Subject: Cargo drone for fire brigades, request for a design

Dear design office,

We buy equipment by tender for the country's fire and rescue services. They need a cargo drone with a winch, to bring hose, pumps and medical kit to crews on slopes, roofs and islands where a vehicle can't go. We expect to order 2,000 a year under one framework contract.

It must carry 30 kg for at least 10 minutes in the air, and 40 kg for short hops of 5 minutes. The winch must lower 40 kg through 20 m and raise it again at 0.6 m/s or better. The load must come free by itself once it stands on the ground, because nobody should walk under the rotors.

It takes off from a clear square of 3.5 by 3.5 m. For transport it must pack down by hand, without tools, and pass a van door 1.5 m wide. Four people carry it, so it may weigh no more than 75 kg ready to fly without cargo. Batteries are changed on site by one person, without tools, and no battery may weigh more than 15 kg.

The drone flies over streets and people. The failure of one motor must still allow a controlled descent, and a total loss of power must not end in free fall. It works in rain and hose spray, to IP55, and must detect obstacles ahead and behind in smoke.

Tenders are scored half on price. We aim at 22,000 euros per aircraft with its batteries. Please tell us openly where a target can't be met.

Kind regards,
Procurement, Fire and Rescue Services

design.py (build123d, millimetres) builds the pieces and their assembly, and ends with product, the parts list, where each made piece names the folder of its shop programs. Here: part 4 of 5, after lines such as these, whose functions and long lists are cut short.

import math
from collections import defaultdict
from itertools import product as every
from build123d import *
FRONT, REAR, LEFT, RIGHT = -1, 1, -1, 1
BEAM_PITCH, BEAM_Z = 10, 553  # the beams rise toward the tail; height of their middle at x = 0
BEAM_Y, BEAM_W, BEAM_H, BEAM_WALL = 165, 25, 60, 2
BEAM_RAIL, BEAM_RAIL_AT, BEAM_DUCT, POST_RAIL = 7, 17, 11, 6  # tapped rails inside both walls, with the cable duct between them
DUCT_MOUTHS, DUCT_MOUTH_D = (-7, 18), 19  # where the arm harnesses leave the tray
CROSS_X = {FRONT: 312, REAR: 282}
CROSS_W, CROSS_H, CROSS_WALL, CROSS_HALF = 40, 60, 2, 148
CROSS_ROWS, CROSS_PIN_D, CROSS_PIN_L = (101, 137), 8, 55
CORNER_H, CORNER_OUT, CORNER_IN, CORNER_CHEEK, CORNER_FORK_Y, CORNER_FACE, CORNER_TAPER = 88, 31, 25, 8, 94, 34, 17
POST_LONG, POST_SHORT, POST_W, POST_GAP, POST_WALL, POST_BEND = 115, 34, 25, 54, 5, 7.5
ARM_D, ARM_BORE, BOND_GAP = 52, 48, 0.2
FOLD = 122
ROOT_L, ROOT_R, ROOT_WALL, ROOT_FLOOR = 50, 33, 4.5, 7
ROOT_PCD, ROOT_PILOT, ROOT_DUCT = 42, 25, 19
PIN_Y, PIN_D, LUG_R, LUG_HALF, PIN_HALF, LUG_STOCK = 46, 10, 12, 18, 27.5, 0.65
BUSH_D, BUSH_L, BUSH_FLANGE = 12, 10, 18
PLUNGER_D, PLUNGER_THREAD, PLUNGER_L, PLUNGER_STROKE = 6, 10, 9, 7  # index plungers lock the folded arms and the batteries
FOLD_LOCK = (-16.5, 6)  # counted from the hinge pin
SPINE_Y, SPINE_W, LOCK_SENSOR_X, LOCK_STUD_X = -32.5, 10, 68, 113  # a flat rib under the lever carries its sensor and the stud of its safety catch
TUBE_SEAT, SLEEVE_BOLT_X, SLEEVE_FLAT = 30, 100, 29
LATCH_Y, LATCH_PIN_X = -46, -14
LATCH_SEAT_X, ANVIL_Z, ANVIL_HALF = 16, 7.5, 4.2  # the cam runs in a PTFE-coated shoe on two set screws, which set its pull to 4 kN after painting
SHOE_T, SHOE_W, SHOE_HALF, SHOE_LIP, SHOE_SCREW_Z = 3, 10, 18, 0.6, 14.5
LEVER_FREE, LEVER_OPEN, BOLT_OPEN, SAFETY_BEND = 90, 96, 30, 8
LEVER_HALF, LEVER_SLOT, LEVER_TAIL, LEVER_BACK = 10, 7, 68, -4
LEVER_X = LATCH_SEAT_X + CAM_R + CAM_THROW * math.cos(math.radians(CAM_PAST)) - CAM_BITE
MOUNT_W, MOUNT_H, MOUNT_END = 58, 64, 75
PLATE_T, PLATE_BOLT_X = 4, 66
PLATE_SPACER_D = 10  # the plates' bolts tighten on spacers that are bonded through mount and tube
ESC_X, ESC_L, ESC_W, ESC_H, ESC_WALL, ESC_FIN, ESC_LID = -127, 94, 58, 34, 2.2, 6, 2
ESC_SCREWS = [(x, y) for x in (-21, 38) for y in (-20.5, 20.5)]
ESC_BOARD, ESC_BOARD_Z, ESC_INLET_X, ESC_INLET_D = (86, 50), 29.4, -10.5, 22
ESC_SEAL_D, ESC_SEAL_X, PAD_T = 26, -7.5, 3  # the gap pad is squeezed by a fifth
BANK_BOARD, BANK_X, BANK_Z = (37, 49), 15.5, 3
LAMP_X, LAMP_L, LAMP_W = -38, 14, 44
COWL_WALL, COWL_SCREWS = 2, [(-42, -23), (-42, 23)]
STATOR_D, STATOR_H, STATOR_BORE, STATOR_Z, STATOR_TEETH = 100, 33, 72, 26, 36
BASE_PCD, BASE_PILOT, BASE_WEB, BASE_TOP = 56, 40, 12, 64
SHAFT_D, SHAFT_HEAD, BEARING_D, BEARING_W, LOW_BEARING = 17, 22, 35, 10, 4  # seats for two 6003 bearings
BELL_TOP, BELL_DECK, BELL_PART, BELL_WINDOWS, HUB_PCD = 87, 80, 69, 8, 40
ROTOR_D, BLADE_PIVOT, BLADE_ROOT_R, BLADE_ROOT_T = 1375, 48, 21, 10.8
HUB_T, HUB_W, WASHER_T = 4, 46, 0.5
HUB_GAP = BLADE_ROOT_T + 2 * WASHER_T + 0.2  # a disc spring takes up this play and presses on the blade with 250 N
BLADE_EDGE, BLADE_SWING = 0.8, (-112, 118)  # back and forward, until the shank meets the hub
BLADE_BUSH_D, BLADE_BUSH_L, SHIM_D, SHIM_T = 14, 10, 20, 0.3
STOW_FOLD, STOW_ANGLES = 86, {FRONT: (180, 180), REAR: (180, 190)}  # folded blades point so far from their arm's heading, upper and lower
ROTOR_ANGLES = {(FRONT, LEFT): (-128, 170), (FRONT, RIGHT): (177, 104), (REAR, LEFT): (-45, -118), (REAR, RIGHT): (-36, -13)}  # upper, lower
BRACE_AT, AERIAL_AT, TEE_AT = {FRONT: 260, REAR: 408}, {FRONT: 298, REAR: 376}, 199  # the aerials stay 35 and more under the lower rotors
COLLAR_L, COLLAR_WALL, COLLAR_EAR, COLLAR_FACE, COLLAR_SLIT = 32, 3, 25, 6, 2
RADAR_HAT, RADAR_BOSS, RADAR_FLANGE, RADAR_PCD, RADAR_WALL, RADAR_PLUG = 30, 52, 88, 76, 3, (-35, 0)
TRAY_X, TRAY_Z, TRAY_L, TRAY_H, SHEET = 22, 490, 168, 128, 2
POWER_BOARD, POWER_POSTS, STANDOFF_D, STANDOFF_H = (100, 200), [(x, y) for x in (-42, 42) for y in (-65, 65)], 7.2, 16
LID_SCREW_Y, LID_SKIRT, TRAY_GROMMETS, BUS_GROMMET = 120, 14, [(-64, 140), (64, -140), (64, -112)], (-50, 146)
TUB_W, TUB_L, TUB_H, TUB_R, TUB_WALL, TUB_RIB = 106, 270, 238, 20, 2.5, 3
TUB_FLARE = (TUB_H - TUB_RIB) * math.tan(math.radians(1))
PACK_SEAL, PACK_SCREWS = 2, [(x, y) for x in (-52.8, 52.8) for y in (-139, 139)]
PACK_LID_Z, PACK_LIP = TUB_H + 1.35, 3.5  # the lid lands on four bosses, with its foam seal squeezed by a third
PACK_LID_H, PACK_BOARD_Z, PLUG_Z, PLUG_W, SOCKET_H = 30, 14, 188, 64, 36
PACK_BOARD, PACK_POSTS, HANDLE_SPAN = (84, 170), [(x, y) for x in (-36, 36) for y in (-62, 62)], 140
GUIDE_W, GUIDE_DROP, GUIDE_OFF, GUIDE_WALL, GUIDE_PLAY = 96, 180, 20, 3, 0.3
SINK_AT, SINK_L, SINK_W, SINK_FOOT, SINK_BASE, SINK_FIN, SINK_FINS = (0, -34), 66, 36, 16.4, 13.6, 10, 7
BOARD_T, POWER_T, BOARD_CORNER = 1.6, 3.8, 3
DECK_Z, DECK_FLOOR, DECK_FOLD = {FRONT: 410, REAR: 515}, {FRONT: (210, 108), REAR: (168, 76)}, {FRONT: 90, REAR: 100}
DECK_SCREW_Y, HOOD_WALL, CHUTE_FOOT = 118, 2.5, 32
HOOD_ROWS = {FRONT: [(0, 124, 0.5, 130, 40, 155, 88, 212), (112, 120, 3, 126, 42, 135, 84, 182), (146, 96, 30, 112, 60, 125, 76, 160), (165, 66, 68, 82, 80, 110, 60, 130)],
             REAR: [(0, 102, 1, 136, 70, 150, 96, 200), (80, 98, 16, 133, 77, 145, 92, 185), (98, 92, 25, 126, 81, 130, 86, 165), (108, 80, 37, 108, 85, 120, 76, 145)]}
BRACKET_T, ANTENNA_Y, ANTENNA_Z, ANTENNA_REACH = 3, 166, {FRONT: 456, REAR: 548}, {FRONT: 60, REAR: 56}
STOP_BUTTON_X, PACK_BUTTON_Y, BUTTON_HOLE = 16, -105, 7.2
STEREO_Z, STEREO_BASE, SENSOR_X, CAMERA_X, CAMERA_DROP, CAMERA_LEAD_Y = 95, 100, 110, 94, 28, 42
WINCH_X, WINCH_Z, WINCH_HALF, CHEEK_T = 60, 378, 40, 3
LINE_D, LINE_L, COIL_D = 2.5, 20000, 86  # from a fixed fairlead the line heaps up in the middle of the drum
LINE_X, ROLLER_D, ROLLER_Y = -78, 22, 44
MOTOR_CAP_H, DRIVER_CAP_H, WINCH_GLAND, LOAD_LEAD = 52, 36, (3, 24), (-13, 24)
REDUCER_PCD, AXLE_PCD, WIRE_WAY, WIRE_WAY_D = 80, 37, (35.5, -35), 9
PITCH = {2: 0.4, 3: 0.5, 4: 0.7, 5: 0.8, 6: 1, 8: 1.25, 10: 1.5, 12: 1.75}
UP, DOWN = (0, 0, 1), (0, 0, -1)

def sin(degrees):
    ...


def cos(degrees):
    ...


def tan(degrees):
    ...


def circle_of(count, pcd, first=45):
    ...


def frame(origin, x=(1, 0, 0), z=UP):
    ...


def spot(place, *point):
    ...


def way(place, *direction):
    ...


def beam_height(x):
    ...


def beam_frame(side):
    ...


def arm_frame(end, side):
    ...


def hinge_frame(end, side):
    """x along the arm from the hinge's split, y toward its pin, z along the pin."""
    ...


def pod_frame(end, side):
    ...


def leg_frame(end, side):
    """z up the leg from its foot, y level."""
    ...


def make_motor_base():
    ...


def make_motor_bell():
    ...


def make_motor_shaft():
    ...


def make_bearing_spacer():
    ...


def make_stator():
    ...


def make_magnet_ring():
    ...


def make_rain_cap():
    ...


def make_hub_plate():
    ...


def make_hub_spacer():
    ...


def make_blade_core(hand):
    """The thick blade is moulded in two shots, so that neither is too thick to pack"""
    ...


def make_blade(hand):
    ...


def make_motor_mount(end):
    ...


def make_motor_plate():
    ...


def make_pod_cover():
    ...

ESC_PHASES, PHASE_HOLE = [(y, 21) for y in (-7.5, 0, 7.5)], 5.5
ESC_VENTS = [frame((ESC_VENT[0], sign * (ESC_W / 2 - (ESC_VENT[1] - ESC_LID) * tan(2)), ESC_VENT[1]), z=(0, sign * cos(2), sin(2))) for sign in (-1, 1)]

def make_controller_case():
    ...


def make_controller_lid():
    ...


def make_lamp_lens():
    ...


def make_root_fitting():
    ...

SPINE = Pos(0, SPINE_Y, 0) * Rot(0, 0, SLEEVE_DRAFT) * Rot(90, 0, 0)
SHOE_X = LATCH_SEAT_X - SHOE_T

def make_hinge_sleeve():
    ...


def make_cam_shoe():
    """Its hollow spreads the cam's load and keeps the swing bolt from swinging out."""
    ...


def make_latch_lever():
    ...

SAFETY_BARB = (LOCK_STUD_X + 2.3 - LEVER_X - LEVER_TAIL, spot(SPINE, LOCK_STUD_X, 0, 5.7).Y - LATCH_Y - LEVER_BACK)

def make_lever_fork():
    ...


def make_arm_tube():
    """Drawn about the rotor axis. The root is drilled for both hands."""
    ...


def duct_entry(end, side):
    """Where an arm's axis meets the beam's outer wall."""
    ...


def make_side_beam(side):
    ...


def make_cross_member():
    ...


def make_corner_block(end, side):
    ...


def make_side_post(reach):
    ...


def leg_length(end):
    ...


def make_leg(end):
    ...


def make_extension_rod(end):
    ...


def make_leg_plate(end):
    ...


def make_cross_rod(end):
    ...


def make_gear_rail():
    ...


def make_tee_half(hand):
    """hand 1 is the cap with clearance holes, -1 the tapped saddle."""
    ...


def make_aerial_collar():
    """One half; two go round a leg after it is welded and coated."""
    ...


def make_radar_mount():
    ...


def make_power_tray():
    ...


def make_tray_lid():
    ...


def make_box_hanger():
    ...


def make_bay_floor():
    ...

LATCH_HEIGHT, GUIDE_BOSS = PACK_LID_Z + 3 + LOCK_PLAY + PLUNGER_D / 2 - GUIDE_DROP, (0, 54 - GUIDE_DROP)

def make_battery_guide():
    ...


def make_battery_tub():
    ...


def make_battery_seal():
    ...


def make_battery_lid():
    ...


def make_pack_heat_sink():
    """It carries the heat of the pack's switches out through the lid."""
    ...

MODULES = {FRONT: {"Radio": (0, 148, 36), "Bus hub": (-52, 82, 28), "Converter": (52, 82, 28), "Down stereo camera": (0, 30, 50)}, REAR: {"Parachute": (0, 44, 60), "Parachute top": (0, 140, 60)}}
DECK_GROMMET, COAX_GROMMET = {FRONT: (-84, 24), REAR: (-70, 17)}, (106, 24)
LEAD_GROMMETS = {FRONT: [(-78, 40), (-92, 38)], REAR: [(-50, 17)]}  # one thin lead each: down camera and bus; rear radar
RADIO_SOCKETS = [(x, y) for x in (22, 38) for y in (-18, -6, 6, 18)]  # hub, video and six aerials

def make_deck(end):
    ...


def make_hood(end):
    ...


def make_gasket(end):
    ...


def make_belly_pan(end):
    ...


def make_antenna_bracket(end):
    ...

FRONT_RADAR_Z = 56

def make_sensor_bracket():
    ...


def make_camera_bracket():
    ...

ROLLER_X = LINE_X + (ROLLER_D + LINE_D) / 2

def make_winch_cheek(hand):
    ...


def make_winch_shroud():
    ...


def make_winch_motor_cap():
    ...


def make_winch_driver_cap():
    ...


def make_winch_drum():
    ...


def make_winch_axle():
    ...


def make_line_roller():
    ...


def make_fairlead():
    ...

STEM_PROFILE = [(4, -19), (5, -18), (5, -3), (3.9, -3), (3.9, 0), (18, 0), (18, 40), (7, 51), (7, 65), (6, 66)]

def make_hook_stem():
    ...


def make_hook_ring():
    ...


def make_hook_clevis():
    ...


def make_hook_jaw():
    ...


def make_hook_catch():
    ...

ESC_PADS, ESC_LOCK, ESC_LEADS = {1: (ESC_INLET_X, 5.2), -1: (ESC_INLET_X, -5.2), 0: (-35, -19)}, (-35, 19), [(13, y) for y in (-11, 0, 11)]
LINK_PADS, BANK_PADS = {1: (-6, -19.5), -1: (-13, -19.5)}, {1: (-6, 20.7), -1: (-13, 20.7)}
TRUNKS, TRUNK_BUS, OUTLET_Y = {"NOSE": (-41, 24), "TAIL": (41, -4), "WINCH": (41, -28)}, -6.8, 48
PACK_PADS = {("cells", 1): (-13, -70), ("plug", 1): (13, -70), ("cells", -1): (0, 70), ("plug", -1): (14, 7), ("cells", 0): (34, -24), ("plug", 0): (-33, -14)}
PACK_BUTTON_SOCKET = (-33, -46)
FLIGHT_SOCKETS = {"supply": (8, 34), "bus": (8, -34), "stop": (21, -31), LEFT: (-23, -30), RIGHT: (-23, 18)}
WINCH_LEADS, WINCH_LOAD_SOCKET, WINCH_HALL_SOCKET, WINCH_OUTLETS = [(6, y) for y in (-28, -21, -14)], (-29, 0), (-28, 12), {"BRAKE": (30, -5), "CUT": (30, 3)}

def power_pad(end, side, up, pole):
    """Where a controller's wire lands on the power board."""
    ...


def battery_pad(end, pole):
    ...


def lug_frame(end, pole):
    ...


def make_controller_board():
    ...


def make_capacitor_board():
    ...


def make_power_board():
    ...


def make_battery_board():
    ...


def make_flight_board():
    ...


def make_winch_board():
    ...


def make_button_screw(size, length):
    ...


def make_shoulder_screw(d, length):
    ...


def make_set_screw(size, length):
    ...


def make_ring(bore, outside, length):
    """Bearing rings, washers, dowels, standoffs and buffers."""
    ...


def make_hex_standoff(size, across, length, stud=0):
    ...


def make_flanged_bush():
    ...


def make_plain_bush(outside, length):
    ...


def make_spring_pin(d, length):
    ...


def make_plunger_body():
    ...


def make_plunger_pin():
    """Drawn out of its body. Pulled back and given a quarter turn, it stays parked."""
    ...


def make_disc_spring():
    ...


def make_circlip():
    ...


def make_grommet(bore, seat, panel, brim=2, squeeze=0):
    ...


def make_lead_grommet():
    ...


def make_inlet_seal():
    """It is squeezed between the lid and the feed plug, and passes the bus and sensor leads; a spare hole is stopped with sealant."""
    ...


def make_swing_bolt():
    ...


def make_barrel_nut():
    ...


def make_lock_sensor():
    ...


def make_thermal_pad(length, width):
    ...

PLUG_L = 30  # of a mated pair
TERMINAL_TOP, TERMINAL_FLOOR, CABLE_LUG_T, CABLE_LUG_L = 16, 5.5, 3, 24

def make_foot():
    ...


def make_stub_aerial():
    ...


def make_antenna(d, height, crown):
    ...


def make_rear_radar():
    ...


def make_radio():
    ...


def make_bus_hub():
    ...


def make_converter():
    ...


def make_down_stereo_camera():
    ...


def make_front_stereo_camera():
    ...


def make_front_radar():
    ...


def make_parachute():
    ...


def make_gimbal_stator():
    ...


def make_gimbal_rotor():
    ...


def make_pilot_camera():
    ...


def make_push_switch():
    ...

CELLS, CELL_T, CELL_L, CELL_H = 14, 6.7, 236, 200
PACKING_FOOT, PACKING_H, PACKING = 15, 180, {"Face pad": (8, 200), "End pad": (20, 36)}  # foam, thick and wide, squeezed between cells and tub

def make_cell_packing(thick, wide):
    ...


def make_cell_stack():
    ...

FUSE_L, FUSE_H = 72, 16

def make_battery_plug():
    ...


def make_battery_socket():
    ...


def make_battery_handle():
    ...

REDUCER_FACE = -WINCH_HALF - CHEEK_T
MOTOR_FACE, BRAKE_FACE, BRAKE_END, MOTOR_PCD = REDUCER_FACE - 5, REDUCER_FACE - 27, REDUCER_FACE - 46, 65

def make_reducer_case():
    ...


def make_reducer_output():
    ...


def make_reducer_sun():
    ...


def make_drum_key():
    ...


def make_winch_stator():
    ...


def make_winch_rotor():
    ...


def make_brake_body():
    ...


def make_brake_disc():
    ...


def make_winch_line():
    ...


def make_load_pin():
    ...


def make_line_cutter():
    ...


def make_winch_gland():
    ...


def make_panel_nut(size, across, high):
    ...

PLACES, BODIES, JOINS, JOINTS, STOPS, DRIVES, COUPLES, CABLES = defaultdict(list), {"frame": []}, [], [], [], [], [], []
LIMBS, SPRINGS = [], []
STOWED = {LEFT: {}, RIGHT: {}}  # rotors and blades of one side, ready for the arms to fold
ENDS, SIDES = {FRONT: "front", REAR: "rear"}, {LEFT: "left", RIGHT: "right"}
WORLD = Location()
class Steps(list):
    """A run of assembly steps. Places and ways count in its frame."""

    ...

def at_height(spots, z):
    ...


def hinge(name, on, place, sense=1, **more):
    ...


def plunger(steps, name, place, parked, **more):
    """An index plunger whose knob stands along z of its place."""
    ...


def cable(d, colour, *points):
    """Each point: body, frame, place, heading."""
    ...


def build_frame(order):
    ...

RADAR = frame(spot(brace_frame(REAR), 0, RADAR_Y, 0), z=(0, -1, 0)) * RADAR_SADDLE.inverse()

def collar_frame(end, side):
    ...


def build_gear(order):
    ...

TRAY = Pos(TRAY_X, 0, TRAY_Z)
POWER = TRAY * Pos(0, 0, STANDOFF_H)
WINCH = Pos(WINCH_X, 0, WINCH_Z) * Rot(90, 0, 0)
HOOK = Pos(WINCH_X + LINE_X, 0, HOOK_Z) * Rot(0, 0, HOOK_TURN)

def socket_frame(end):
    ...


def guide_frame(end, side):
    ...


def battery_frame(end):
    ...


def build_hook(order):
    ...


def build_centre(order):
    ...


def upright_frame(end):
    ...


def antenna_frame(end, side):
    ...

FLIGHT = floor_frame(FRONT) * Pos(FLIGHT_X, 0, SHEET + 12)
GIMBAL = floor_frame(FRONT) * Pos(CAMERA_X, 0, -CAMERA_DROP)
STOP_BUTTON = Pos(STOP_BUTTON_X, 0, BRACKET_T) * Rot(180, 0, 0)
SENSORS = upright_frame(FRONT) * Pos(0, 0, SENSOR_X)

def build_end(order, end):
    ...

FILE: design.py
def build_battery(order, end):
    steps = Steps(battery_frame(end))
    tub = steps.put("Battery tub")
    stack = Steps(battery_frame(end))
    cells = stack.put("Cell stack", Pos(0, 0, TUB_RIB + TUB_WALL), join=(tub, "glue"))
    for quarter, (piece, face) in enumerate([("Face pad", CELLS * CELL_T / 2), ("End pad", CELL_L / 2)] * 2):
        turn = Rot(0, 0, 90 * quarter)
        stack.put(piece, turn * Pos(face, 0, PACKING_FOOT), way(turn, 1, 0, 0), 20, join=(cells, "glue"))
    steps.mount(f"{ENDS[end]} cells", stack, travel=250)
    steps.put("Pack fuse", Pos(0, 0, TUB_RIB + TUB_WALL + CELL_H), join=(cells, "glue"))
    steps.put("Battery plug", Pos(0, 0, PLUG_Z), join=(tub, "glue"))  # bedded in sealant
    steps.put("Battery seal", Pos(0, 0, TUB_H), join=(tub, "glue"))
    top = Steps(battery_frame(end) * Pos(0, 0, PACK_LID_Z))
    lid = top.put("Battery lid")
    sink = top.put("Pack heat sink", Pos(*SINK_AT, SINK_FOOT), DOWN, join=(lid, "glue"))  # bedded in sealant
    top.put("Pack thermal pad", Pos(*SINK_AT, PACK_BOARD_Z), DOWN, join=(sink, "glue"))
    top.put("Battery handle", Pos(0, 0, PACK_LID_H))
    for piece, under in (("Sealing washer", TUB_WALL), ("Screw M5x12", TUB_WALL + 1)):
        top.fasten(piece, [(0, sign * HANDLE_SPAN / 2, PACK_LID_H - under) for sign in (-1, 1)], DOWN)
    top.put("Battery button", Pos(0, PACK_BUTTON_Y, PACK_LID_H - TUB_WALL), DOWN)
    top.fasten("Button nut", [(0, PACK_BUTTON_Y, PACK_LID_H)])
    top.put("Battery board", Pos(0, 0, PACK_BOARD_Z) * Rot(180, 0, 0), DOWN)
    top.fasten("Tapping screw 2.9x9.5", at_height(PACK_POSTS, PACK_BOARD_Z - BOARD_T), DOWN)
    steps.mount(f"{ENDS[end]} battery lid", top)
    steps.fasten("Screw M3x12", at_height(PACK_SCREWS, PACK_LID_Z + 3))
    steps.fasten("Lock nut M3", at_height(PACK_SCREWS, TUB_H - 3), DOWN)
    order.mount(f"{ENDS[end]} battery", steps, UP, 320)
    for side in SIDES:
        plunger(order, f"{ENDS[end]} {SIDES[side]} battery lock", guide_frame(end, side) * Pos(0, LATCH_HEIGHT, PLUNGER_L - GUIDE_OFF), False)
    JOINS.extend([tub, f"Battery guide-{k + (end == REAR)}", "rests"] for k in (1, 3))  # under the pins of its two locks


def build_motor(place, arm, rotor, spin):
    steps, bell_steps = Steps(place, arm), Steps(place * Rot(0, 0, spin), rotor)
    base = steps.put("Motor base")
    stator = steps.put("Stator", join=(base, "glue"))
    bell = bell_steps.put("Motor bell")
    shaft = bell_steps.put("Motor shaft", travel=100, join=(bell, "press"))
    ring = bell_steps.put("Magnet ring", toward=DOWN, join=(bell, "glue"))
    for z, toward in ((LOW_BEARING, DOWN), (BASE_TOP - BEARING_W, UP)):
        inner, outer = steps.unit([("Motor bearing inner", rotor), ("Motor bearing outer", arm)], Pos(0, 0, z), toward)
        JOINS.extend([[outer, base, "press"], [inner, shaft, "press"]])
        if toward == DOWN:
            steps.put("Bearing spacer", Pos(0, 0, z + BEARING_W), body=rotor)
    steps.mount(f"{rotor} bell", bell_steps)
    steps.put("Circlip", Pos(0, 0, LOW_BEARING - 1), DOWN, 15, body=rotor, join=(shaft, "snap"))
    steps.put("Motor plate", Pos(0, 0, -PLATE_T), DOWN)
    steps.fasten("Button screw M6x16", at_height(circle_of(4, BASE_PCD), -PLATE_T), DOWN)
    DRIVES.append({"joint": rotor, "by": [stator, ring], "rated": 10, "peak": 19, "speed": 2000 * 6})  # the controllers cap it at 2,000 rpm, against blade flutter
    return steps


def build_propeller(hub, rotor, hand, upper):
    steps, pivots = Steps(hub, rotor), [(BLADE_PIVOT, 0), (-BLADE_PIVOT, 0)]
    steps.put("Hub plate")
    for x, y in pivots:
        steps.put("Blade bolt", Pos(x, y, 2 * HUB_T + HUB_GAP) * Rot(180, 0, 0), DOWN, 40)
    steps.put("Hub spacer", Pos(0, 0, HUB_T))
    for k in (0, 1):
        pivot, name = Rot(0, 0, 180 * k) * Pos(BLADE_PIVOT, 0, HUB_T), f"{rotor} blade {k + 1}"
        steps.put("Blade washer", pivot, travel=35)
        bushed = Steps(hub * pivot * Pos(0, 0, WASHER_T + BLADE_ROOT_T / 2), name)
        sense, flip = "CCW" if hand > 0 else "CW", Rot(0 if upper else 180, 0, 0)
        blade = bushed.put(f"Blade {sense}", flip, join=(bushed.put(f"Blade core {sense}", flip), "overmould"))
        bushed.put("Blade bush", Pos(0, 0, -BLADE_BUSH_L / 2), travel=15, join=(blade, "press"))
        steps.mount(name, bushed, travel=60)
        steps.put("Spring shim", pivot * Pos(0, 0, WASHER_T + BLADE_ROOT_T - SHIM_T), travel=35)
        spring, _ = (steps.put(piece, pivot * Pos(0, 0, WASHER_T + BLADE_ROOT_T), travel=35) for piece in ("Disc spring", "Blade ring"))
        hinge(name, rotor, hub * pivot, hand if upper else -hand, range=list(BLADE_SWING), holds_by=[spring, blade])
    steps.put("Hub plate", Pos(0, 0, HUB_T + HUB_GAP))
    steps.fasten("Lock nut M8", at_height(pivots, 2 * HUB_T + HUB_GAP))
    return steps


LOCK_SENSOR = SPINE * Pos(LOCK_SENSOR_X, 0, -12.8)  # its face stands 0.6 from the shut lever
CONTROLLER = Pos(ESC_X, MOUNT_W / 2, 0) * Rot(-90, 0, 0)
CONTROLLER_BOARD, PHASE_PLUG = Pos(0, 0, ESC_BOARD_Z) * Rot(180, 0, 0), Pos(ESC_L / 2 + 8, 0, 0)
BANK = Pos(BANK_X, 0, BANK_Z)


def build_controller(place, arm, end):
    steps = Steps(place, arm)
    case = steps.put("Controller case")
    steps.put("Red lamp lens" if end == FRONT else "Green lamp lens", Pos(LAMP_X, 0, ESC_H), join=(case, "glue"))
    steps.put("Lead grommet", Pos(ESC_L / 2 - 0.2, 0, 0), (1, 0, 0), 10, join=(case, "press"))
    steps.put("Thermal pad", Pos(13.5, 0, ESC_BOARD_Z), DOWN, join=(case, "glue"))
    board = steps.put("Controller board", CONTROLLER_BOARD, DOWN)
    steps.put("Feed plug", CONTROLLER_BOARD * Pos(ESC_INLET_X, 0, 0), DOWN, join=(board, "solder"))
    for vent in ESC_VENTS:
        steps.put("Vent screw", vent, way(vent, *UP), 8)
    cover = Steps(place, arm)
    lid = cover.put("Controller lid", join=(case, "glue"))  # bedded all round in silicone sealant
    cover.put("Capacitor board", BANK, join=(lid, "glue"))
    steps.mount(lid.lower(), cover, DOWN, 60)
    steps.put("Inlet seal", Pos(ESC_INLET_X, 0, 0), DOWN, 10, join=(lid, "press"))
    return steps


def build_arm(order, end, side):
    corner, joint, pod = f"{ENDS[end]} {SIDES[side]}", hinge_frame(end, side), pod_frame(end, side)
    arm, bolt, lever = f"{corner} arm", f"{corner} latch bolt", f"{corner} latch lever"
    fold = hinge(arm, "frame", joint * Pos(0, PIN_Y, 0), range=[0, FOLD])
    steps, propellers = Steps(pod, arm), Steps()
    tube = steps.put("Red arm tube" if end == FRONT else "Black arm tube", Rot(0 if end == side else 180, 0, 0))
    mount = steps.put(f"Motor mount {ENDS[end]}", toward=(1, 0, 0), travel=260, join=(tube, "glue"))
    for x in (-PLATE_BOLT_X, PLATE_BOLT_X):
        steps.put("Plate spacer", Pos(x, 0, -MOUNT_H / 2), travel=70, join=(mount, "glue"))
    steps.place = joint
    sleeve = steps.put("Hinge sleeve", toward=(-1, 0, 0), travel=110, join=(tube, "glue"))
    for sign in (-1, 1):  # the nut seats on the cross bolt's shoulder, so it cannot crush the tube
        steps.fasten("Cross bolt washer", [(SLEEVE_BOLT_X, 0, sign * SLEEVE_FLAT)], (0, 0, sign))
    steps.put("Cross bolt", Pos(SLEEVE_BOLT_X, 0, -SLEEVE_FLAT - 1), travel=75)
    steps.fasten("Lock nut M5", [(SLEEVE_BOLT_X, 0, -SLEEVE_FLAT - 1)], DOWN)
    for piece, place in (("Lock sensor", LOCK_SENSOR), ("Sensor nut", SPINE * Pos(LOCK_SENSOR_X, 0, 0))):
        steps.put(piece, place, way(SPINE, *UP), 30)
    steps.fasten("Set screw M5x12", [(SHOE_X - 12, LATCH_Y, z) for z in (-ANVIL_Z, ANVIL_Z)], (-1, 0, 0), sunk=4)
    anvil = steps.put("Cam shoe", frame((SHOE_X, LATCH_Y, 0), UP, (1, 0, 0)), (1, 0, 0), 15)
    steps.fasten("Screw M3x16", [(LATCH_SEAT_X - 0.2, LATCH_Y, z) for z in (-SHOE_SCREW_Z, SHOE_SCREW_Z)], (1, 0, 0))  # they lock the shoe on its set screws
    for sign in (-1, 1):
        steps.fasten("Flanged bush", [(0, PIN_Y, sign * LUG_HALF)], (0, 0, sign), join=(sleeve, "press"))
    heading = math.degrees(math.atan2(way(pod, 1, 0, 0).Y, way(pod, 1, 0, 0).X))
    halves = [(1, pod, f"{corner} upper rotor"), (-1, pod * Rot(180, 0, 0), f"{corner} lower rotor")]
    for (up, half, rotor), angle in zip(halves, ROTOR_ANGLES[end, side]):
        motor, spin, hand = half * Pos(0, 0, MOUNT_H / 2 + PLATE_T), up * (angle - heading), up * end * side
        hinge(rotor, arm, motor, up * hand)
        steps.place = half
        steps.mount(f"{rotor} motor", build_motor(motor, arm, rotor, spin))
        steps.place = half * CONTROLLER
        steps.mount(f"{rotor} controller", build_controller(steps.place, arm, end))
        steps.fasten("Sealing washer M3", at_height(ESC_SCREWS, ESC_H))
        steps.fasten("Screw M3x40", at_height(ESC_SCREWS, ESC_H + 0.5))
        steps.put("Phase plug", PHASE_PLUG, join=(mount, "glue"))
        propellers.place = motor * Rot(0, 0, spin)
        propellers.put("Rain cap", Pos(0, 0, BELL_DECK), body=rotor)
        propellers.mount(f"{rotor} propeller", build_propeller(propellers.place * Pos(0, 0, BELL_TOP), rotor, hand, up > 0), travel=30)
        propellers.fasten("Screw M5x30", at_height(circle_of(4, HUB_PCD), BELL_TOP + 2 * HUB_T + HUB_GAP), body=rotor)
        stow = (up * end * side * STOW_ANGLES[end][up < 0] - 90 - spin + 180) % 360 - 180
        STOWED[side].update({rotor: round(up * hand * stow), f"{rotor} blade 1": up * hand * STOW_FOLD, f"{rotor} blade 2": -up * hand * STOW_FOLD})
        wire_drive(end, side, up, half, arm)
    steps.place = pod
    steps.fasten("Screw M6x80", [(x, 0, MOUNT_H / 2 + PLATE_T) for x in (-PLATE_BOLT_X, PLATE_BOLT_X)])
    steps.fasten("Lock nut M6", [(x, 0, -MOUNT_H / 2 - PLATE_T) for x in (-PLATE_BOLT_X, PLATE_BOLT_X)], DOWN)
    for _, steps.place, _ in halves:
        steps.put("Pod cover", toward=(0, 1, 0), travel=90)
        steps.fasten("Screw M3x8", [(x, MOUNT_W / 2 + COWL_WALL, z) for x, z in COWL_SCREWS], (0, 1, 0))
    root_steps, latch = Steps(joint), Steps(joint * Pos(LEVER_X, LATCH_Y, 0), lever)
    root = root_steps.put("Root fitting", toward=(1, 0, 0))
    root_steps.fasten("Screw M6x16", [(ROOT_FLOOR - ROOT_L, y, z) for y, z in circle_of(4, ROOT_PCD)], (1, 0, 0))
    root_steps.fasten("Root grommet", [(-ROOT_L - 3, 0, 0)], (1, 0, 0))
    upward = end * side
    swing = root_steps.put("Swing bolt", Pos(LATCH_PIN_X, LATCH_Y, 0), (1, 0, 0), body=bolt)
    root_steps.put("Latch pin", Pos(LATCH_PIN_X, LATCH_Y, -upward * 10) * Rot(90 - 90 * upward, 0, 0), (0, 0, upward), 35)
    root_steps.fasten("Lock nut M5", [(LATCH_PIN_X, LATCH_Y, -upward * 10)], (0, 0, -upward))
    root_steps.mount(arm, steps, (1, 0, 0))
    root_steps.put("Hinge pin", Pos(0, PIN_Y, -upward * PIN_HALF) * Rot(90 - 90 * upward, 0, 0), (0, 0, upward), 80)
    root_steps.fasten("Lock nut M8", [(0, PIN_Y, -upward * PIN_HALF)], (0, 0, -upward))
    plunger(root_steps, f"{corner} fold lock", Pos(FOLD_LOCK[0], PIN_Y + FOLD_LOCK[1], upward * PIN_HALF) * Rot(90 - 90 * upward, 0, 0), True)
    handle = latch.put("Latch lever")
    for sign in (-1, 1):
        latch.fasten("Lever bush", [(0, 0, sign * (LEVER_HALF - 6))], (0, 0, sign), join=(handle, "press"))
    latch.put("Barrel nut", body=bolt)
    root_steps.mount(f"{corner} latch", latch, path=[way(joint, 14, 0, 0), way(joint, 0, -30, 0)])
    root_steps.put("Catch pin", SPINE * Pos(LOCK_STUD_X, 0, 0), way(SPINE, *UP), 30, body=arm)
    fork, tail = Steps(latch.place, lever), Pos(LEVER_TAIL, LEVER_BACK, 0)
    clip, safety = fork.put("Lever fork", tail, (1, 0, 0), 30), f"{corner} safety catch"
    LIMBS.append({"name": safety, "of": clip, "box": [[SAFETY_BARB[0] - 1, 1.2, -7], [35, 20, 7]], "at": spot(latch.place * tail, SAFETY_BARB[0] + 2.6, 1.2, 0), "axis": way(joint, *DOWN), "range": [0, SAFETY_BEND]})
    fork.fasten("Screw M4x10", [(LEVER_TAIL, LEVER_BACK - 2.8, 0)], (0, -1, 0))
    root_steps += fork
    order += root_steps
    hinge(bolt, "frame", joint * Pos(LATCH_PIN_X, LATCH_Y, 0), -1, range=[0, BOLT_OPEN], after={safety: SAFETY_BEND, lever: LEVER_FREE}, holds_by=[handle, anvil])
    hinge(lever, bolt, latch.place, -1, range=[0, LEVER_OPEN], after={safety: SAFETY_BEND}, holds_by=[handle, anvil])
    STOWED[side].update({safety: SAFETY_BEND, lever: LEVER_FREE, bolt: BOLT_OPEN})
    fold.update(holds_by=[handle, anvil])  # open; folded, the plunger drops into the sleeve's lug
    STOPS.extend({"joint": name, "at": angle, "between": pair} for name, angle, *pair in ((arm, 0, sleeve, root), (arm, FOLD, sleeve, root), (lever, 0, handle, sleeve), (bolt, 0, swing, sleeve), (bolt, BOLT_OPEN, swing, root)))
    return fold, propellers


# Wiring

SLACK_FROM, SLACK_R, SLACK_PITCH, SLACK_TURNS = 205, 18, 105, 3  # the harness lies coiled in the tube with 145 to spare, and folding draws out 95


def wire_drive(end, side, up, half, arm):
    beam, out, joint, board = beam_frame(side), arm_frame(end, side), hinge_frame(end, side), half * CONTROLLER * CONTROLLER_BOARD
    mouth, entry = DUCT_MOUTHS[end == REAR], spot(beam.inverse(), *duct_entry(end, side)).X
    upright, inlet = joint * Rot(90 - 90 * end * side, 0, 0), ESC_X + ESC_INLET_X

    def beside_plug(z, socket):
        return [*((arm, half, (inlet + ESC_SEAL_X, y, z), (0, 1, 0)) for y in (ARM_BORE / 2 - 3, MOUNT_W / 2 + 3)), (arm, board, (*socket, BOARD_T), DOWN)]

    for pole, d, colour, across, high in ((1, 5.5, "red", 2.9 * up, 2.9 * up), (-1, 5.5, "black", 2.9 * up, -2.9 * up), (0, 3, "grey", 0, -7 * up)):
        lane, start = 15.5 + end * side * across, 90 - 90 * up + {1: 40, -1: 0, 0: -40}[pole]
        cable(d, colour, ("frame", POWER, (*power_pad(end, side, up, pole), POWER_T), UP),
              ("frame", beam, (mouth - side * across, -side * 18, high), (0, side, 0)),
              ("frame", beam, (mouth - side * across, -side * 3, high), (0, side, 0)),
              ("frame", beam, (mouth + end * 20, side * lane, high), (end, 0, 0)),
              ("frame", beam, (entry - end * 22, side * lane, high - 5), (end, 0, 0)),
              ("frame", out, (-26, across, high + 1), (1, 0, 0)), ("frame", out, (12, across, high), (1, 0, 0)),
              (arm, upright, (SLEEVE_BOLT_X - 10, up * 11, high * (1.4 if pole == 0 else 1)), (1, 0, 0)),
              *((arm, out, (SLACK_FROM + SLACK_PITCH * turn / 360, SLACK_R * cos(start + turn), SLACK_R * sin(start + turn)), (SLACK_PITCH / math.tau / SLACK_R, -sin(start + turn), cos(start + turn)))
                for turn in range(0, 360 * SLACK_TURNS + 1, 90)),
              (arm, half, (inlet - 36, across * up - 9, high * up * 1.5), (1, 0, 0)),
              *([(arm, board, (*ESC_PADS[pole], PLUG_L), DOWN)] if pole else beside_plug(-2, ESC_PADS[0])))
    for pole, colour in ((1, "red"), (-1, "black")):
        cable(4, colour, (arm, board, (*LINK_PADS[pole], BOARD_T), (0.5, 0, 1)), (arm, half * CONTROLLER * BANK, (*BANK_PADS[pole], BOARD_T), (0.5, 0, -1)))
    plug = half * CONTROLLER * PHASE_PLUG
    for (y, z), lead in zip(ESC_PHASES, ESC_LEADS[::-1]):
        cable(4, "black", (arm, board, (*lead, BOARD_T), (1, 0, 1)), (arm, half * CONTROLLER, (ESC_L / 2 - 3, y, z), (1, 0, 0)), (arm, plug, (0, y, z), (1, 0, 0)))
        cable(4, "black", (arm, plug, (PLUG_L, y, z), (1, 0, 0)), (arm, half, (y, 43.5, 30), UP), (arm, half, (y, 43.5, MOUNT_H / 2 + PLATE_T + STATOR_Z - 5), UP))
    if up > 0:  # the lower controller's socket for a lock sensor stays empty
        cable(2, "grey", (arm, joint, LOCK_SENSOR.position, (1, 0.6, 0)), (arm, joint, (SLEEVE_BOLT_X, -18, 0), (1, 0, 0)), (arm, out, (SLACK_FROM, 0, 0), (1, 0, 0)),
              (arm, half, (inlet - 36, 0, 0), (1, 0, 0)), *beside_plug(2, ESC_LOCK))


def run(d, colour, *points):
    cable(d, colour, *(("frame", *point) for point in points))


def wire_battery(end):
    pack, socket = battery_frame(end), socket_frame(end)
    board, tabs, plug = pack * Pos(0, 0, PACK_LID_Z + PACK_BOARD_Z) * Rot(180, 0, 0), TUB_RIB + TUB_WALL + CELL_H + 10, TUB_W / 2 + TUB_FLARE - 8
    for pole, colour in ((1, "red"), (-1, "black")):
        run(9, colour, (socket, (8, pole * 12, -12), (1, 0, 0)), (POWER * lug_frame(end, pole), (CABLE_LUG_L, 0, 5), (-1, 0, -0.6)))
        run(9, colour, (board, (*PACK_PADS["plug", pole], BOARD_T), UP), (pack, (plug, pole * 16, TUB_H - 18), (1, 0, 0)))
    last = (CELLS - 1) * CELL_T / 2
    run(9, "black", (pack, (last, -75, tabs), (-1, 0, 0.6)), (board, (*PACK_PADS["cells", -1], BOARD_T), (-0.5, 0, -1)))
    run(9, "red", (pack, (-last, 55, tabs - 3), (0, -1, 0)), (pack, (-last, -28, tabs - 3), (0, -1, 0)), (pack, (-last / 2, -49, tabs - 3), (1, 0, 0)), (pack, (0, -FUSE_L / 2, tabs - 3), (0.4, 1, 0)))
    run(9, "red", (pack, (0, FUSE_L / 2, tabs - 3), (0, 1, 0.5)), (board, (*PACK_PADS["cells", 1], BOARD_T), DOWN))
    run(3, "grey", (pack, (26, 30, tabs - 10), UP), (board, (*PACK_PADS["cells", 0], BOARD_T), DOWN))
    run(3, "grey", (board, (*PACK_PADS["plug", 0], BOARD_T), UP), (pack, (4, 6, tabs + 16), (1, 0, 0)), (pack, (plug, 0, TUB_H - 24), (1, 0, 0)))
    run(3, "grey", (socket, (8, 12, -8), (1, 0.5, 0)), (POWER, (*battery_pad(end, 0), POWER_T), DOWN))
    for x in (-2, 2):
        run(1.2, "grey", (pack, (x, PACK_BUTTON_Y, PACK_LID_Z + PACK_LID_H - TUB_WALL - 15), DOWN), (pack, (x - 26, -40, TUB_H), (0, 1, 0)), (board, (PACK_BUTTON_SOCKET[0] + x / 3, PACK_BUTTON_SOCKET[1], BOARD_T), DOWN))


def wire_winch():
    driver, (x, y) = WINCH * Pos(0, 0, 10 + BOARD_T - REDUCER_FACE), TRAY_GROMMETS[2]
    run(6, "black", (POWER, (*TRUNKS["WINCH"], POWER_T), UP), (TRAY, (58, -76, 42), (0, -1, 0)), (TRAY, (x, y, 6), DOWN), (TRAY, (x, y, -8), DOWN), (WINCH, (14, 60, 140), (0, -1, 0)),
        (WINCH, (*WINCH_GLAND, 98), DOWN), (driver, (*WINCH_GLAND, 0), DOWN))
    run(3, "grey", trunk_bus("WINCH"), (TRAY, (58, -76, 42), (0, -1, 0)))

    def lane(angle, r, *heights):
        return [(WINCH, (WIRE_WAY[0] + r * cos(angle), WIRE_WAY[1] + r * sin(angle), z), DOWN) for z in heights]

    motor, brake, over = (MOTOR_FACE + BRAKE_FACE) / 2, (BRAKE_FACE + BRAKE_END) / 2, (driver, (36, -36, 10), (0.4, -0.4, -1))
    for d, start, angle, r, target in ((4, WINCH_LEADS[1], -45, 1.2, (21.5, -21.5, motor)), (2, WINCH_HALL_SOCKET, 190, 2.2, (16, -26, motor)), (2, WINCH_OUTLETS["BRAKE"], 135, 2.2, (25, -25, brake))):
        run(d, "black", (driver, (*start, 0), UP), over, *lane(angle, r, 47, -47), (WINCH, target, (-1, 1, 0)))
    run(2, "red", (driver, (*WINCH_OUTLETS["CUT"], 0), UP), over, *lane(80, 2.2, 47, 37), (WINCH, (47, -16, 35), (0.2, 1, 0)), (WINCH, (44, 36, 36), (-0.3, 1, 0)), (WINCH, (0, 56, 36), (-1, 0, 0)),
        (WINCH, (-46, 28, 35), (-1, -1, -0.2)), (WINCH, (LINE_X + 8, 6, 8), (-1, 0, -1)))
    run(3, "grey", (driver, (*WINCH_LOAD_SOCKET, 0), UP), (WINCH, (*LOAD_LEAD, 73), UP), (WINCH, (*LOAD_LEAD, 86), UP), (WINCH, (-44, 36, 100), (-1, 0.3, 0)), (WINCH, (ROLLER_X, ROLLER_Y, 12 - REDUCER_FACE), DOWN))
    cable(LINE_D, "light grey", ("frame", WINCH, (0, COIL_D / 2, 0), (-1, 0.2, 0)), ("frame", WINCH, (ROLLER_X, ROLLER_Y + (ROLLER_D + LINE_D) / 2, 0), (-1, 0, 0)), ("frame", WINCH, (LINE_X, ROLLER_Y, 0), (0, -1, 0)),
          ("frame", WINCH, (LINE_X, -18, 0), (0, -1, 0)), ("hook", HOOK, (0, 0, STEM_PROFILE[-1][1]), DOWN))

def wire_aerials(side, radio):
    """One side's antennas and aerials. All four leads share a grommet in the nose; the rear two run forward under the beam."""
    nose, (x, y) = upright_frame(FRONT), COAX_GROMMET
    sockets = iter(RADIO_SOCKETS[2:5] if side == RIGHT else RADIO_SOCKETS[5:])
    for end, k in every(ENDS, (0, 1)):
        bracket, hand, reach = antenna_frame(end, side), end * side, ANTENNA_REACH[end]
        if k:
            points = [(collar_frame(end, side), (COLLAR_EAR, -COLLAR_FACE, 0), (0, -1, 0)), *((leg_frame(end, side), (-24, 0, z), UP) for z in (AERIAL_AT[end] + 24, leg_length(end) - 60))]
        else:
            points = [(bracket, (reach, -hand * 13, BRACKET_T), DOWN), (bracket, (reach - 6, -hand * 14, -20), (-1, 0, -1)), (upright_frame(end), (hand * 140, -8, 8), (-hand, 0, -1))]
        if end == REAR:
            lane = side * (BEAM_Y + 8 + 2.5 * k)
            points += [(WORLD, (285, side * (128 + 3 * k), 522), (-1, 0, 0)), (WORLD, (232, lane, 540), (-1, 0, 0.3))]
            points += [(WORLD, (along, lane, beam_height(along) - BEAM_H / 2 - 2), (-1, 0, -tan(BEAM_PITCH))) for along in (170, -215)]
            points += [(WORLD, (-272, lane - side * 25, 438), (-1, -side, -0.4))]
        points += [(nose, (-side * x + 1.05 * end, y + 2.1 * k - 1.05, depth), UP) for depth in (-8, 8)]
        if (end, k) == (FRONT, 0):
            points += [(nose, (-side * 60, 34, 26), (side, 0, 0)), (FLIGHT, (*FLIGHT_SOCKETS[-side], BOARD_T), DOWN)]
        else:
            points += [(nose, (-side * x + 1.05 * end, 100, 44 + 2.1 * k), (0, 1, 0.3)), (radio, (*next(sockets), 0), DOWN)]
        run(2, "black", *points)


def trunk_bus(name):
    """The winch and tail trunks carry their bus wires in the same jacket, which these leave just above the board."""
    x, y = TRUNKS[name]
    return POWER, (x, y + TRUNK_BUS, POWER_T), UP


def wire_nose():
    nose, grommet, (x, y) = upright_frame(FRONT), DECK_GROMMET[FRONT], TRAY_GROMMETS[0]
    hub, converter, radio = (nose * Pos(*MODULES[FRONT][name][:2], SHEET + depth) for name, depth in (("Bus hub", 23), ("Converter", 23), ("Radio", 31)))
    run(6, "black", (POWER, (*TRUNKS["NOSE"], POWER_T), UP), (TRAY, (-58, 90, 46), (0, 1, 0)), (TRAY, (x, y, 6), DOWN), (TRAY, (x, y, -4), DOWN), (WORLD, (-85, 162, 462), (-1, 0, 0)),
        (WORLD, (-195, 162, 446), (-1, 0, 0)), (WORLD, (-250, 105, 436), (-1, -1, 0)), (nose, (*grommet, -20), UP), (nose, (*grommet, 30), UP), (nose, (-10, 52, 72), (1, 0, 0)), (converter, (-24, -12, 0), DOWN))
    camera_way, bus_way = LEAD_GROMMETS[FRONT]
    run(3, "grey", trunk_bus("NOSE"), (TRAY, (-50, 90, 58), (0, 1, 0)), (TRAY, (*BUS_GROMMET, 6), DOWN), (TRAY, (*BUS_GROMMET, -4), DOWN), (WORLD, (-85, 168, 462), (-1, 0, 0)),
        (WORLD, (-195, 168, 446), (-1, 0, 0)), (WORLD, (-256, 110, 440), (-1, -1, 0)), (nose, (*bus_way, -20), UP), (nose, (*bus_way, 24), UP), (nose, (-92, 72, 56), (0, 1, 0)), (hub, (-24, 10, 0), DOWN))
    run(4, "red", (converter, (0, -12, 0), UP), (nose, (36, 48, 62), (0, -1, 0)), (FLIGHT, (*FLIGHT_SOCKETS["supply"], BOARD_T), DOWN))
    run(4, "red", (converter, (24, -12, 0), UP), (nose, (20, 84, 58), (-1, 0, 0)), (hub, (24, 10, 0), DOWN))
    run(3, "grey", (FLIGHT, (*FLIGHT_SOCKETS["bus"], BOARD_T), UP), (hub, (24, -10, 0), DOWN))
    run(3, "grey", (hub, (8, 10, 0), UP), (nose, (0, 112, 62), (1, 0.4, 0)), (radio, (*RADIO_SOCKETS[0], 0), DOWN))
    run(3, "grey", (hub, (8, -10, 0), UP), (SENSORS, (0, FRONT_RADAR_Z, -10), UP), (SENSORS, (0, FRONT_RADAR_Z, 0), UP))
    run(3, "grey", (hub, (-8, 10, 0), UP), (SENSORS, (0, STEREO_Z, -10), UP), (SENSORS, (0, STEREO_Z, 0), UP))
    run(3, "grey", (hub, (-8, -10, 0), UP), (nose, (0, 40, 84), (1, 0, 0)), (GIMBAL, (0, CAMERA_LEAD_Y, CAMERA_DROP + 8), DOWN), (GIMBAL, (0, CAMERA_LEAD_Y, 12), DOWN), (GIMBAL, (0, 34, 0), (0, -1, 0)))
    run(3, "grey", (hub, (-24, -10, 0), UP), (nose, (-78, 56, 44), (0, -1, 0)), (nose, (*camera_way, 14), DOWN), (nose, (*camera_way, -14), DOWN), (nose, (-68, 30, -36), (1, 0, 0)))
    run(3, "black", (GIMBAL, (0, 30, 13), UP), (GIMBAL, (-20, 0, 20), (0, -1, 0)), (GIMBAL, (0, -CAMERA_LEAD_Y, CAMERA_DROP - 5), UP), (GIMBAL, (0, -CAMERA_LEAD_Y, CAMERA_DROP + 8), UP),
        (nose, (-10, 100, 84), (0.3, 1, 0)), (radio, (*RADIO_SOCKETS[1], 0), DOWN))  # the pilot camera's video lead
    x, y = COAX_GROMMET
    for side in SIDES:
        wire_aerials(side, radio)
    for lug in (-2, 2):
        run(1.2, "red", (antenna_frame(FRONT, LEFT) * STOP_BUTTON, (lug, 0, -15), DOWN), (nose, (137, 58, 12 + lug), (0, -1, 0)), (nose, (139 + lug / 2, 36, 1), DOWN), (nose, (x + 1.15 * lug, y, -6), UP),
            (nose, (x + 1.15 * lug, y, 8), UP), (nose, (20, 36, 70 + lug), (-1, 0, 0)), (FLIGHT, (FLIGHT_SOCKETS["stop"][0] + lug / 3, FLIGHT_SOCKETS["stop"][1], BOARD_T), DOWN))


def wire_tail():
    """The tail trunk and the rear radar's lead meet at the panel under the parachute."""
    tail, grommet, (x, y) = upright_frame(REAR), DECK_GROMMET[REAR], TRAY_GROMMETS[1]
    run(6, "black", (POWER, (*TRUNKS["TAIL"], POWER_T), UP), (TRAY, (70, -90, 50), (0, -1, 0)), (TRAY, (x, y, 6), DOWN), (TRAY, (x, y, -4), DOWN), (WORLD, (125, -166, 474), (1, 0, 0.5)),
        (WORLD, (232, -166, 520), (1, 0, 0)), (WORLD, (266, -115, 532), (0, 1, 0)), (tail, (*grommet, -10), UP), (tail, (*grommet, 8), UP), (tail, (-50, CHUTE_FOOT, 44), (0.5, 1, 1)))
    run(3, "grey", trunk_bus("TAIL"), (TRAY, (70, -90, 50), (0, -1, 0)))
    run(3, "black", (tail, (-30, CHUTE_FOOT, 30), (-1, -1, 0)), *((tail, (*LEAD_GROMMETS[REAR][0], depth), DOWN) for depth in (8, -40)), (WORLD, (252, -40, 510), DOWN),
        (RADAR, (RADAR_PLUG[0] - 12, 30, 36), (0.3, -1, 0)), (RADAR, (*RADAR_PLUG, 8), DOWN))
    for side in SIDES:
        # The parachute's bridle runs over the deck and round the rear cross member
        x, top, middle = side * 40, HOOD_ROWS[REAR][0][-1], beam_height(CROSS_X[REAR]) - DECK_Z[REAR]
        near, far, low = CROSS_W / 2 + 4 - CORNER_OUT, -CROSS_W / 2 - 4 - CORNER_OUT, middle - CROSS_H / 2
        run(6, "black", (tail, (x, top, 12), (0, 1, -1)), (tail, (x, top + 6, 0), DOWN), (tail, (x, top - 8, near), (0, -1, 0)), (tail, (x, low + 2, near), (0, -1, 0)), (tail, (x, low - 4, near - 7), DOWN),
            (tail, (x, low - 4, far + 7), DOWN), (tail, (x, low + 2, far), (0, 1, 0)), (tail, (x, low + CROSS_H, far), (0, 1, 0)), (tail, (x, top - 24, near - 4), (0, 1, 0.5)))


def build_all():
    order, propellers = Steps(), []
    build_frame(order)
    build_centre(order)
    build_gear(order)
    for end in ENDS:
        build_end(order, end)
    for side in SIDES:
        (rear, rear_propellers), (front, front_propellers) = build_arm(order, REAR, side), build_arm(order, FRONT, side)
        rear["after"], front["after"] = STOWED[side], {**STOWED[side], rear["name"]: FOLD}
        propellers += rear_propellers + front_propellers
    order += propellers
    build_hook(order)
    for end in ENDS:
        build_battery(order, end)
        wire_battery(end)
    wire_nose()
    wire_tail()
    wire_winch()
    return order


def copies(piece, shape):
    return [place * shape for place in PLACES[piece]]


def made(folder, material, finish, **more):
    return {"folder": folder, "material": material, "finish": finish, **more}


def unit(name, material, finish, grams, threads=(), **more):
    return {"bought": name, "material": material, "finish": finish, "grams": grams, **({"threads": list(threads)} if threads else {}), **more}


def thread(size, start, stop, male=False, pitch=None):
    return {"male": male, "d": size, "pitch": pitch or PITCH[size], "from": list(start), "to": list(stop)}


def taps(size, spots, start, stop):
    return [thread(size, (x, y, start), (x, y, stop)) for x, y in spots]


def back_taps(span):
    return taps(4, [(-span, 0), (span, 0)], 0, 9)


MOTOR = "frameless brushless outrunner motor, stator 100 x 33, 48 KV, 52 V 4 kW"
WINCH_MOTOR = "flat brushless motor 71 x 22, 52 V 500 W, 4700 rpm, Hall sensors"
REDUCER = "planetary reducer 45, two stages, 20:1, 30 N m"
BRAKE = "spring-applied brake 1.5 N m, slim, 52 V 8 W, bore 8, 71 x 19"  # 30 N m at the drum: 1.8 times the load, and no more than the reducer bears
BUTTON = "sealed latching push button switch, bush M7 x 0.75, 24 V 1 A"
CAMERA = "pilot camera on a one-axis gimbal motor with encoder, 12 V 4 W"
PLUNGER = "spring-loaded index plunger with rest position, M10 x 1, pin 6, stroke 7"
SHOULDER_THREAD = [thread(8, (0, 0, 0), (0, 0, -13), True)]

if __name__ == "__main__":
    order = build_all()
    assembly = Compound(children=[
        *copies("Side beam left", make_side_beam(LEFT)),  # Side beam left
        *copies("Side beam right", make_side_beam(RIGHT)),  # Side beam right
        *copies("Cross member", make_cross_member()),  # Cross member
        *copies("Corner block front left", make_corner_block(FRONT, LEFT)),  # Corner block front left
        *copies("Corner block front right", make_corner_block(FRONT, RIGHT)),  # Corner block front right
        *copies("Corner block rear left", make_corner_block(REAR, LEFT)),  # Corner block rear left
        *copies("Corner block rear right", make_corner_block(REAR, RIGHT)),  # Corner block rear right
        *copies("Long side post", make_side_post(POST_LONG)),  # Long side post
        *copies("Short side post", make_side_post(POST_SHORT)),  # Short side post
        *copies("Leg front", make_leg(FRONT)),  # Leg front
        *copies("Leg rear", make_leg(REAR)),  # Leg rear
        *copies("Leg plate front", make_leg_plate(FRONT)),  # Leg plate front
        *copies("Leg plate rear", make_leg_plate(REAR)),  # Leg plate rear
        *copies("Cross rod front", make_cross_rod(FRONT)),  # Cross rod front
        *copies("Cross rod rear", make_cross_rod(REAR)),  # Cross rod rear
        *copies("Extension rod front", make_extension_rod(FRONT)),  # Extension rod front
        *copies("Extension rod rear", make_extension_rod(REAR)),  # Extension rod rear
        *copies("Antenna bracket front", make_antenna_bracket(FRONT)),  # Antenna bracket front
        *copies("Antenna bracket rear", make_antenna_bracket(REAR)),  # Antenna bracket rear
        *copies("Motor mount front", make_motor_mount(FRONT)),  # Motor mount front
        *copies("Motor mount rear", make_motor_mount(REAR)),  # Motor mount rear
        *copies("Gear rail", make_gear_rail()),  # Gear rail
        *copies("Tee cap", make_tee_half(1)),  # Tee cap
        *copies("Tee saddle", make_tee_half(-1)),  # Tee saddle
        *copies("Aerial collar", make_aerial_collar()),  # Aerial collar
        *copies("Radar mount", make_radar_mount()),  # Radar mount
        *copies("Power tray", make_power_tray()),  # Power tray
        *copies("Bay floor", make_bay_floor()),  # Bay floor
        *copies("Tray lid", make_tray_lid()),  # Tray lid
        *copies("Box hanger", make_box_hanger()),  # Box hanger
        *copies("Battery guide", make_battery_guide()),  # Battery guide
        *copies("Battery tub", make_battery_tub()),  # Battery tub
        *copies("Battery lid", make_battery_lid()),  # Battery lid
        *copies("Battery seal", make_battery_seal()),  # Battery seal
        *copies("Pack heat sink", make_pack_heat_sink()),  # Pack heat sink
        *copies("Sensor bracket", make_sensor_bracket()),  # Sensor bracket
        *copies("Camera bracket", make_camera_bracket()),  # Camera bracket
        *copies("Nose deck", make_deck(FRONT)),  # Nose deck
        *copies("Nose cover", make_hood(FRONT)),  # Nose cover
        *copies("Nose gasket", make_gasket(FRONT)),  # Nose gasket
        *copies("Nose pan", make_belly_pan(FRONT)),  # Nose pan
        *copies("Tail deck", make_deck(REAR)),  # Tail deck
        *copies("Tail cover", make_hood(REAR)),  # Tail cover
        *copies("Tail gasket", make_gasket(REAR)),  # Tail gasket
        *copies("Tail pan", make_belly_pan(REAR)),  # Tail pan
        *copies("Root fitting", make_root_fitting()),  # Root fitting
        *copies("Hinge sleeve", make_hinge_sleeve()),  # Hinge sleeve
        *copies("Latch lever", make_latch_lever()),  # Latch lever
        *copies("Cam shoe", make_cam_shoe()),  # Cam shoe
        *copies("Lever fork", make_lever_fork()),  # Lever fork
        *copies("Motor plate", make_motor_plate()),  # Motor plate
        *copies("Motor base", make_motor_base()),  # Motor base
        *copies("Motor bell", make_motor_bell()),  # Motor bell
        *copies("Motor shaft", make_motor_shaft()),  # Motor shaft
        *copies("Bearing spacer", make_bearing_spacer()),  # Bearing spacer
        *copies("Rain cap", make_rain_cap()),  # Rain cap
        *copies("Hub plate", make_hub_plate()),  # Hub plate
        *copies("Hub spacer", make_hub_spacer()),  # Hub spacer
        *copies("Pod cover", make_pod_cover()),  # Pod cover
        *copies("Controller case", make_controller_case()),  # Controller case
        *copies("Controller lid", make_controller_lid()),  # Controller lid
        *copies("Blade CCW", make_blade(1)),  # Blade CCW
        *copies("Blade CW", make_blade(-1)),  # Blade CW
        *copies("Blade core CW", make_blade_core(-1)),  # Blade core CW
        *copies("Blade core CCW", make_blade_core(1)),  # Blade core CCW
        *copies("Red lamp lens", make_lamp_lens()),  # Red lamp lens
        *copies("Green lamp lens", make_lamp_lens()),  # Green lamp lens
        *copies("Controller board", make_controller_board()),  # Controller board
        *copies("Capacitor board", make_capacitor_board()),  # Capacitor board
        *copies("Power board", make_power_board()),  # Power board
        *copies("Flight board", make_flight_board()),  # Flight board
        *copies("Battery board", make_battery_board()),  # Battery board
        *copies("Winch board", make_winch_board()),  # Winch board
        *copies("Winch motor cheek", make_winch_cheek(-1)),  # Winch motor cheek
        *copies("Winch axle cheek", make_winch_cheek(1)),  # Winch axle cheek
        *copies("Winch shroud", make_winch_shroud()),  # Winch shroud
        *copies("Winch motor cap", make_winch_motor_cap()),  # Winch motor cap
        *copies("Winch driver cap", make_winch_driver_cap()),  # Winch driver cap
        *copies("Winch drum", make_winch_drum()),  # Winch drum
        *copies("Winch axle", make_winch_axle()),  # Winch axle
        *copies("Line roller", make_line_roller()),  # Line roller
        *copies("Fairlead", make_fairlead()),  # Fairlead
        *copies("Hook ring", make_hook_ring()),  # Hook ring
        *copies("Hook jaw", make_hook_jaw()),  # Hook jaw
        *copies("Hook catch", make_hook_catch()),  # Hook catch
        *copies("Hook stem", make_hook_stem()),  # Hook stem
        *copies("Hook clevis", make_hook_clevis()),  # Hook clevis
        *copies("Red arm tube", make_arm_tube()),  # Red arm tube
        *copies("Black arm tube", make_arm_tube()),  # Black arm tube
        *copies("Stator", make_stator()),  # Stator
        *copies("Magnet ring", make_magnet_ring()),  # Magnet ring
        *copies("Motor bearing inner", make_ring(17, 22.8, 10)),  # Motor bearing inner
        *copies("Motor bearing outer", make_ring(23.2, 35, 10)),  # Motor bearing outer
        *copies("Small drum bearing inner", make_ring(25, 28.8, 7)),  # Small drum bearing inner
        *copies("Small drum bearing outer", make_ring(29.2, 37, 7)),  # Small drum bearing outer
        *copies("Large drum bearing inner", make_ring(45, 49, 7)),  # Large drum bearing inner
        *copies("Large drum bearing outer", make_ring(49.2, 58, 7)),  # Large drum bearing outer
        *copies("Circlip", make_circlip()),  # Circlip
        *copies("Blade bolt", make_shoulder_screw(PIN_D, 2 * HUB_T + HUB_GAP)),  # Blade bolt
        *copies("Hinge pin", make_shoulder_screw(PIN_D, 2 * PIN_HALF)),  # Hinge pin
        *copies("Plunger body", make_plunger_body()),  # Plunger body
        *copies("Plunger pin", make_plunger_pin()),  # Plunger pin
        *copies("Blade washer", make_ring(10.2, 38, WASHER_T)),  # Blade washer
        *copies("Blade bush", make_plain_bush(BLADE_BUSH_D + 0.06, BLADE_BUSH_L)),  # Blade bush
        *copies("Spring shim", make_ring(10.05, SHIM_D, SHIM_T)),  # Spring shim
        *copies("Flanged bush", make_flanged_bush()),  # Flanged bush
        *copies("Swing bolt", make_swing_bolt()),  # Swing bolt
        *copies("Barrel nut", make_barrel_nut()),  # Barrel nut
        *copies("Lever bush", make_plain_bush(BUSH_D + 0.04, 6)),  # Lever bush
        *copies("Lock sensor", make_lock_sensor()),  # Lock sensor
        *copies("Sensor nut", make_panel_nut(5, 7, 2.5)),  # Sensor nut
        *copies("Thermal pad", make_thermal_pad(40, 46)),  # Thermal pad
        *copies("Pack thermal pad", make_thermal_pad(SINK_L, SINK_W - 2)),  # Pack thermal pad
        *copies("Foot", make_foot()),  # Foot
        *copies("Grommet", make_grommet(6, 12, SHEET)),  # Grommet
        *copies("Stub aerial", make_stub_aerial()),  # Stub aerial
        *copies("Satellite antenna", make_antenna(64, 40, 12)),  # Satellite antenna
        *copies("Link antenna", make_antenna(54, 80, 22)),  # Link antenna
        *copies("Rear radar", make_rear_radar()),  # Rear radar
        *copies("Front radar", make_front_radar()),  # Front radar
        *copies("Front stereo camera", make_front_stereo_camera()),  # Front stereo camera
        *copies("Down stereo camera", make_down_stereo_camera()),  # Down stereo camera
        *copies("Radio", make_radio()),  # Radio
        *copies("Bus hub", make_bus_hub()),  # Bus hub
        *copies("Converter", make_converter()),  # Converter
        *copies("Parachute", make_parachute()),  # Parachute
        *copies("Gimbal stator", make_gimbal_stator()),  # Gimbal stator
        *copies("Gimbal rotor", make_gimbal_rotor()),  # Gimbal rotor
        *copies("Pilot camera", make_pilot_camera()),  # Pilot camera
        *copies("Stop button", make_push_switch()),  # Stop button
        *copies("Battery button", make_push_switch()),  # Battery button
        *copies("Button nut", make_panel_nut(7, 10, 2)),  # Button nut
        *copies("Sealing washer", make_ring(5.3, 10, 1)),  # Sealing washer
        *copies("Sealing washer M3", make_ring(3.2, 7, 0.5)),  # Sealing washer M3
        *copies("Washer M4", make_ring(4.3, 9, 0.8)),  # Washer M4
        *copies("Cell stack", make_cell_stack()),  # Cell stack
        *copies("Face pad", make_cell_packing(*PACKING["Face pad"])),  # Face pad
        *copies("End pad", make_cell_packing(*PACKING["End pad"])),  # End pad
        *copies("Battery plug", make_battery_plug()),  # Battery plug
        *copies("Battery socket", make_battery_socket()),  # Battery socket
        *copies("Battery handle", make_battery_handle()),  # Battery handle
        *copies("Reducer case", make_reducer_case()),  # Reducer case
        *copies("Reducer output", make_reducer_output()),  # Reducer output
        *copies("Reducer sun", make_reducer_sun()),  # Reducer sun
        *copies("Winch stator", make_winch_stator()),  # Winch stator
        *copies("Winch rotor", make_winch_rotor()),  # Winch rotor
        *copies("Brake body", make_brake_body()),  # Brake body
        *copies("Brake disc", make_brake_disc()),  # Brake disc
        *copies("Drum key", make_drum_key()),  # Drum key
        *copies("Encoder magnet", make_ring(0, 6, 3)),  # Encoder magnet
        *copies("Winch line", make_winch_line()),  # Winch line
        *copies("Load pin", make_load_pin()),  # Load pin
        *copies("Line cutter", make_line_cutter()),  # Line cutter
        *copies("Winch gland", make_winch_gland()),  # Winch gland
        *copies("Gland nut", make_panel_nut(12, 16, 4)),  # Gland nut
        *copies("Winch tie", make_hex_standoff(5, 8, 2 * WINCH_HALF)),  # Winch tie
        *copies("Board standoff", make_hex_standoff(3, 5.5, 10, 4)),  # Board standoff
        *copies("Board damper", make_ring(3, 8, 12)),  # Board damper
        *copies("Clinch standoff", make_ring(4, STANDOFF_D, STANDOFF_H)),  # Clinch standoff
        *copies("Small grommet", make_grommet(3.2, 6, SHEET)),  # Small grommet
        *copies("Duct grommet", make_grommet(17, DUCT_MOUTH_D, 2 * SHEET + BEAM_WALL)),  # Duct grommet
        *copies("Root grommet", make_grommet(17, ROOT_DUCT, ROOT_FLOOR + 3)),  # Root grommet
        *copies("Lead grommet", make_lead_grommet()),  # Lead grommet
        *copies("Inlet seal", make_inlet_seal()),  # Inlet seal
        *copies("Vent screw", make_button_screw(3, 3)),  # Vent screw
        *copies("Cheek grommet", make_grommet(6.6, WIRE_WAY_D, CHEEK_T, 1)),  # Cheek grommet
        *copies("Beam spacer", make_ring(6.4, 12, BEAM_W - BEAM_RAIL - POST_RAIL)),  # Beam spacer
        *copies("Cross spacer", make_ring(6.4, 12, CROSS_W - 2 * CROSS_WALL)),  # Cross spacer
        *copies("Plate spacer", make_ring(6.4, PLATE_SPACER_D, MOUNT_H)),  # Plate spacer
        *copies("Key spacer", make_ring(5.3, 10, GUIDE_OFF - 4)),  # Key spacer
        *copies("Frame pin 8x55", make_spring_pin(CROSS_PIN_D, CROSS_PIN_L)),  # Frame pin 8x55
        *copies("Latch pin", make_shoulder_screw(6, 20)),  # Latch pin
        *copies("Cross bolt", make_shoulder_screw(6, 2 * SLEEVE_FLAT + 2)),  # Cross bolt
        *copies("Cross bolt washer", make_ring(6.1, 12, 1)),  # Cross bolt washer
        *copies("Set screw M5x12", make_set_screw(5, 12)),  # Set screw M5x12
        *copies("Blade ring", make_ring(20.6, 38, WASHER_T)),  # Blade ring
        *copies("Disc spring", make_disc_spring()),  # Disc spring
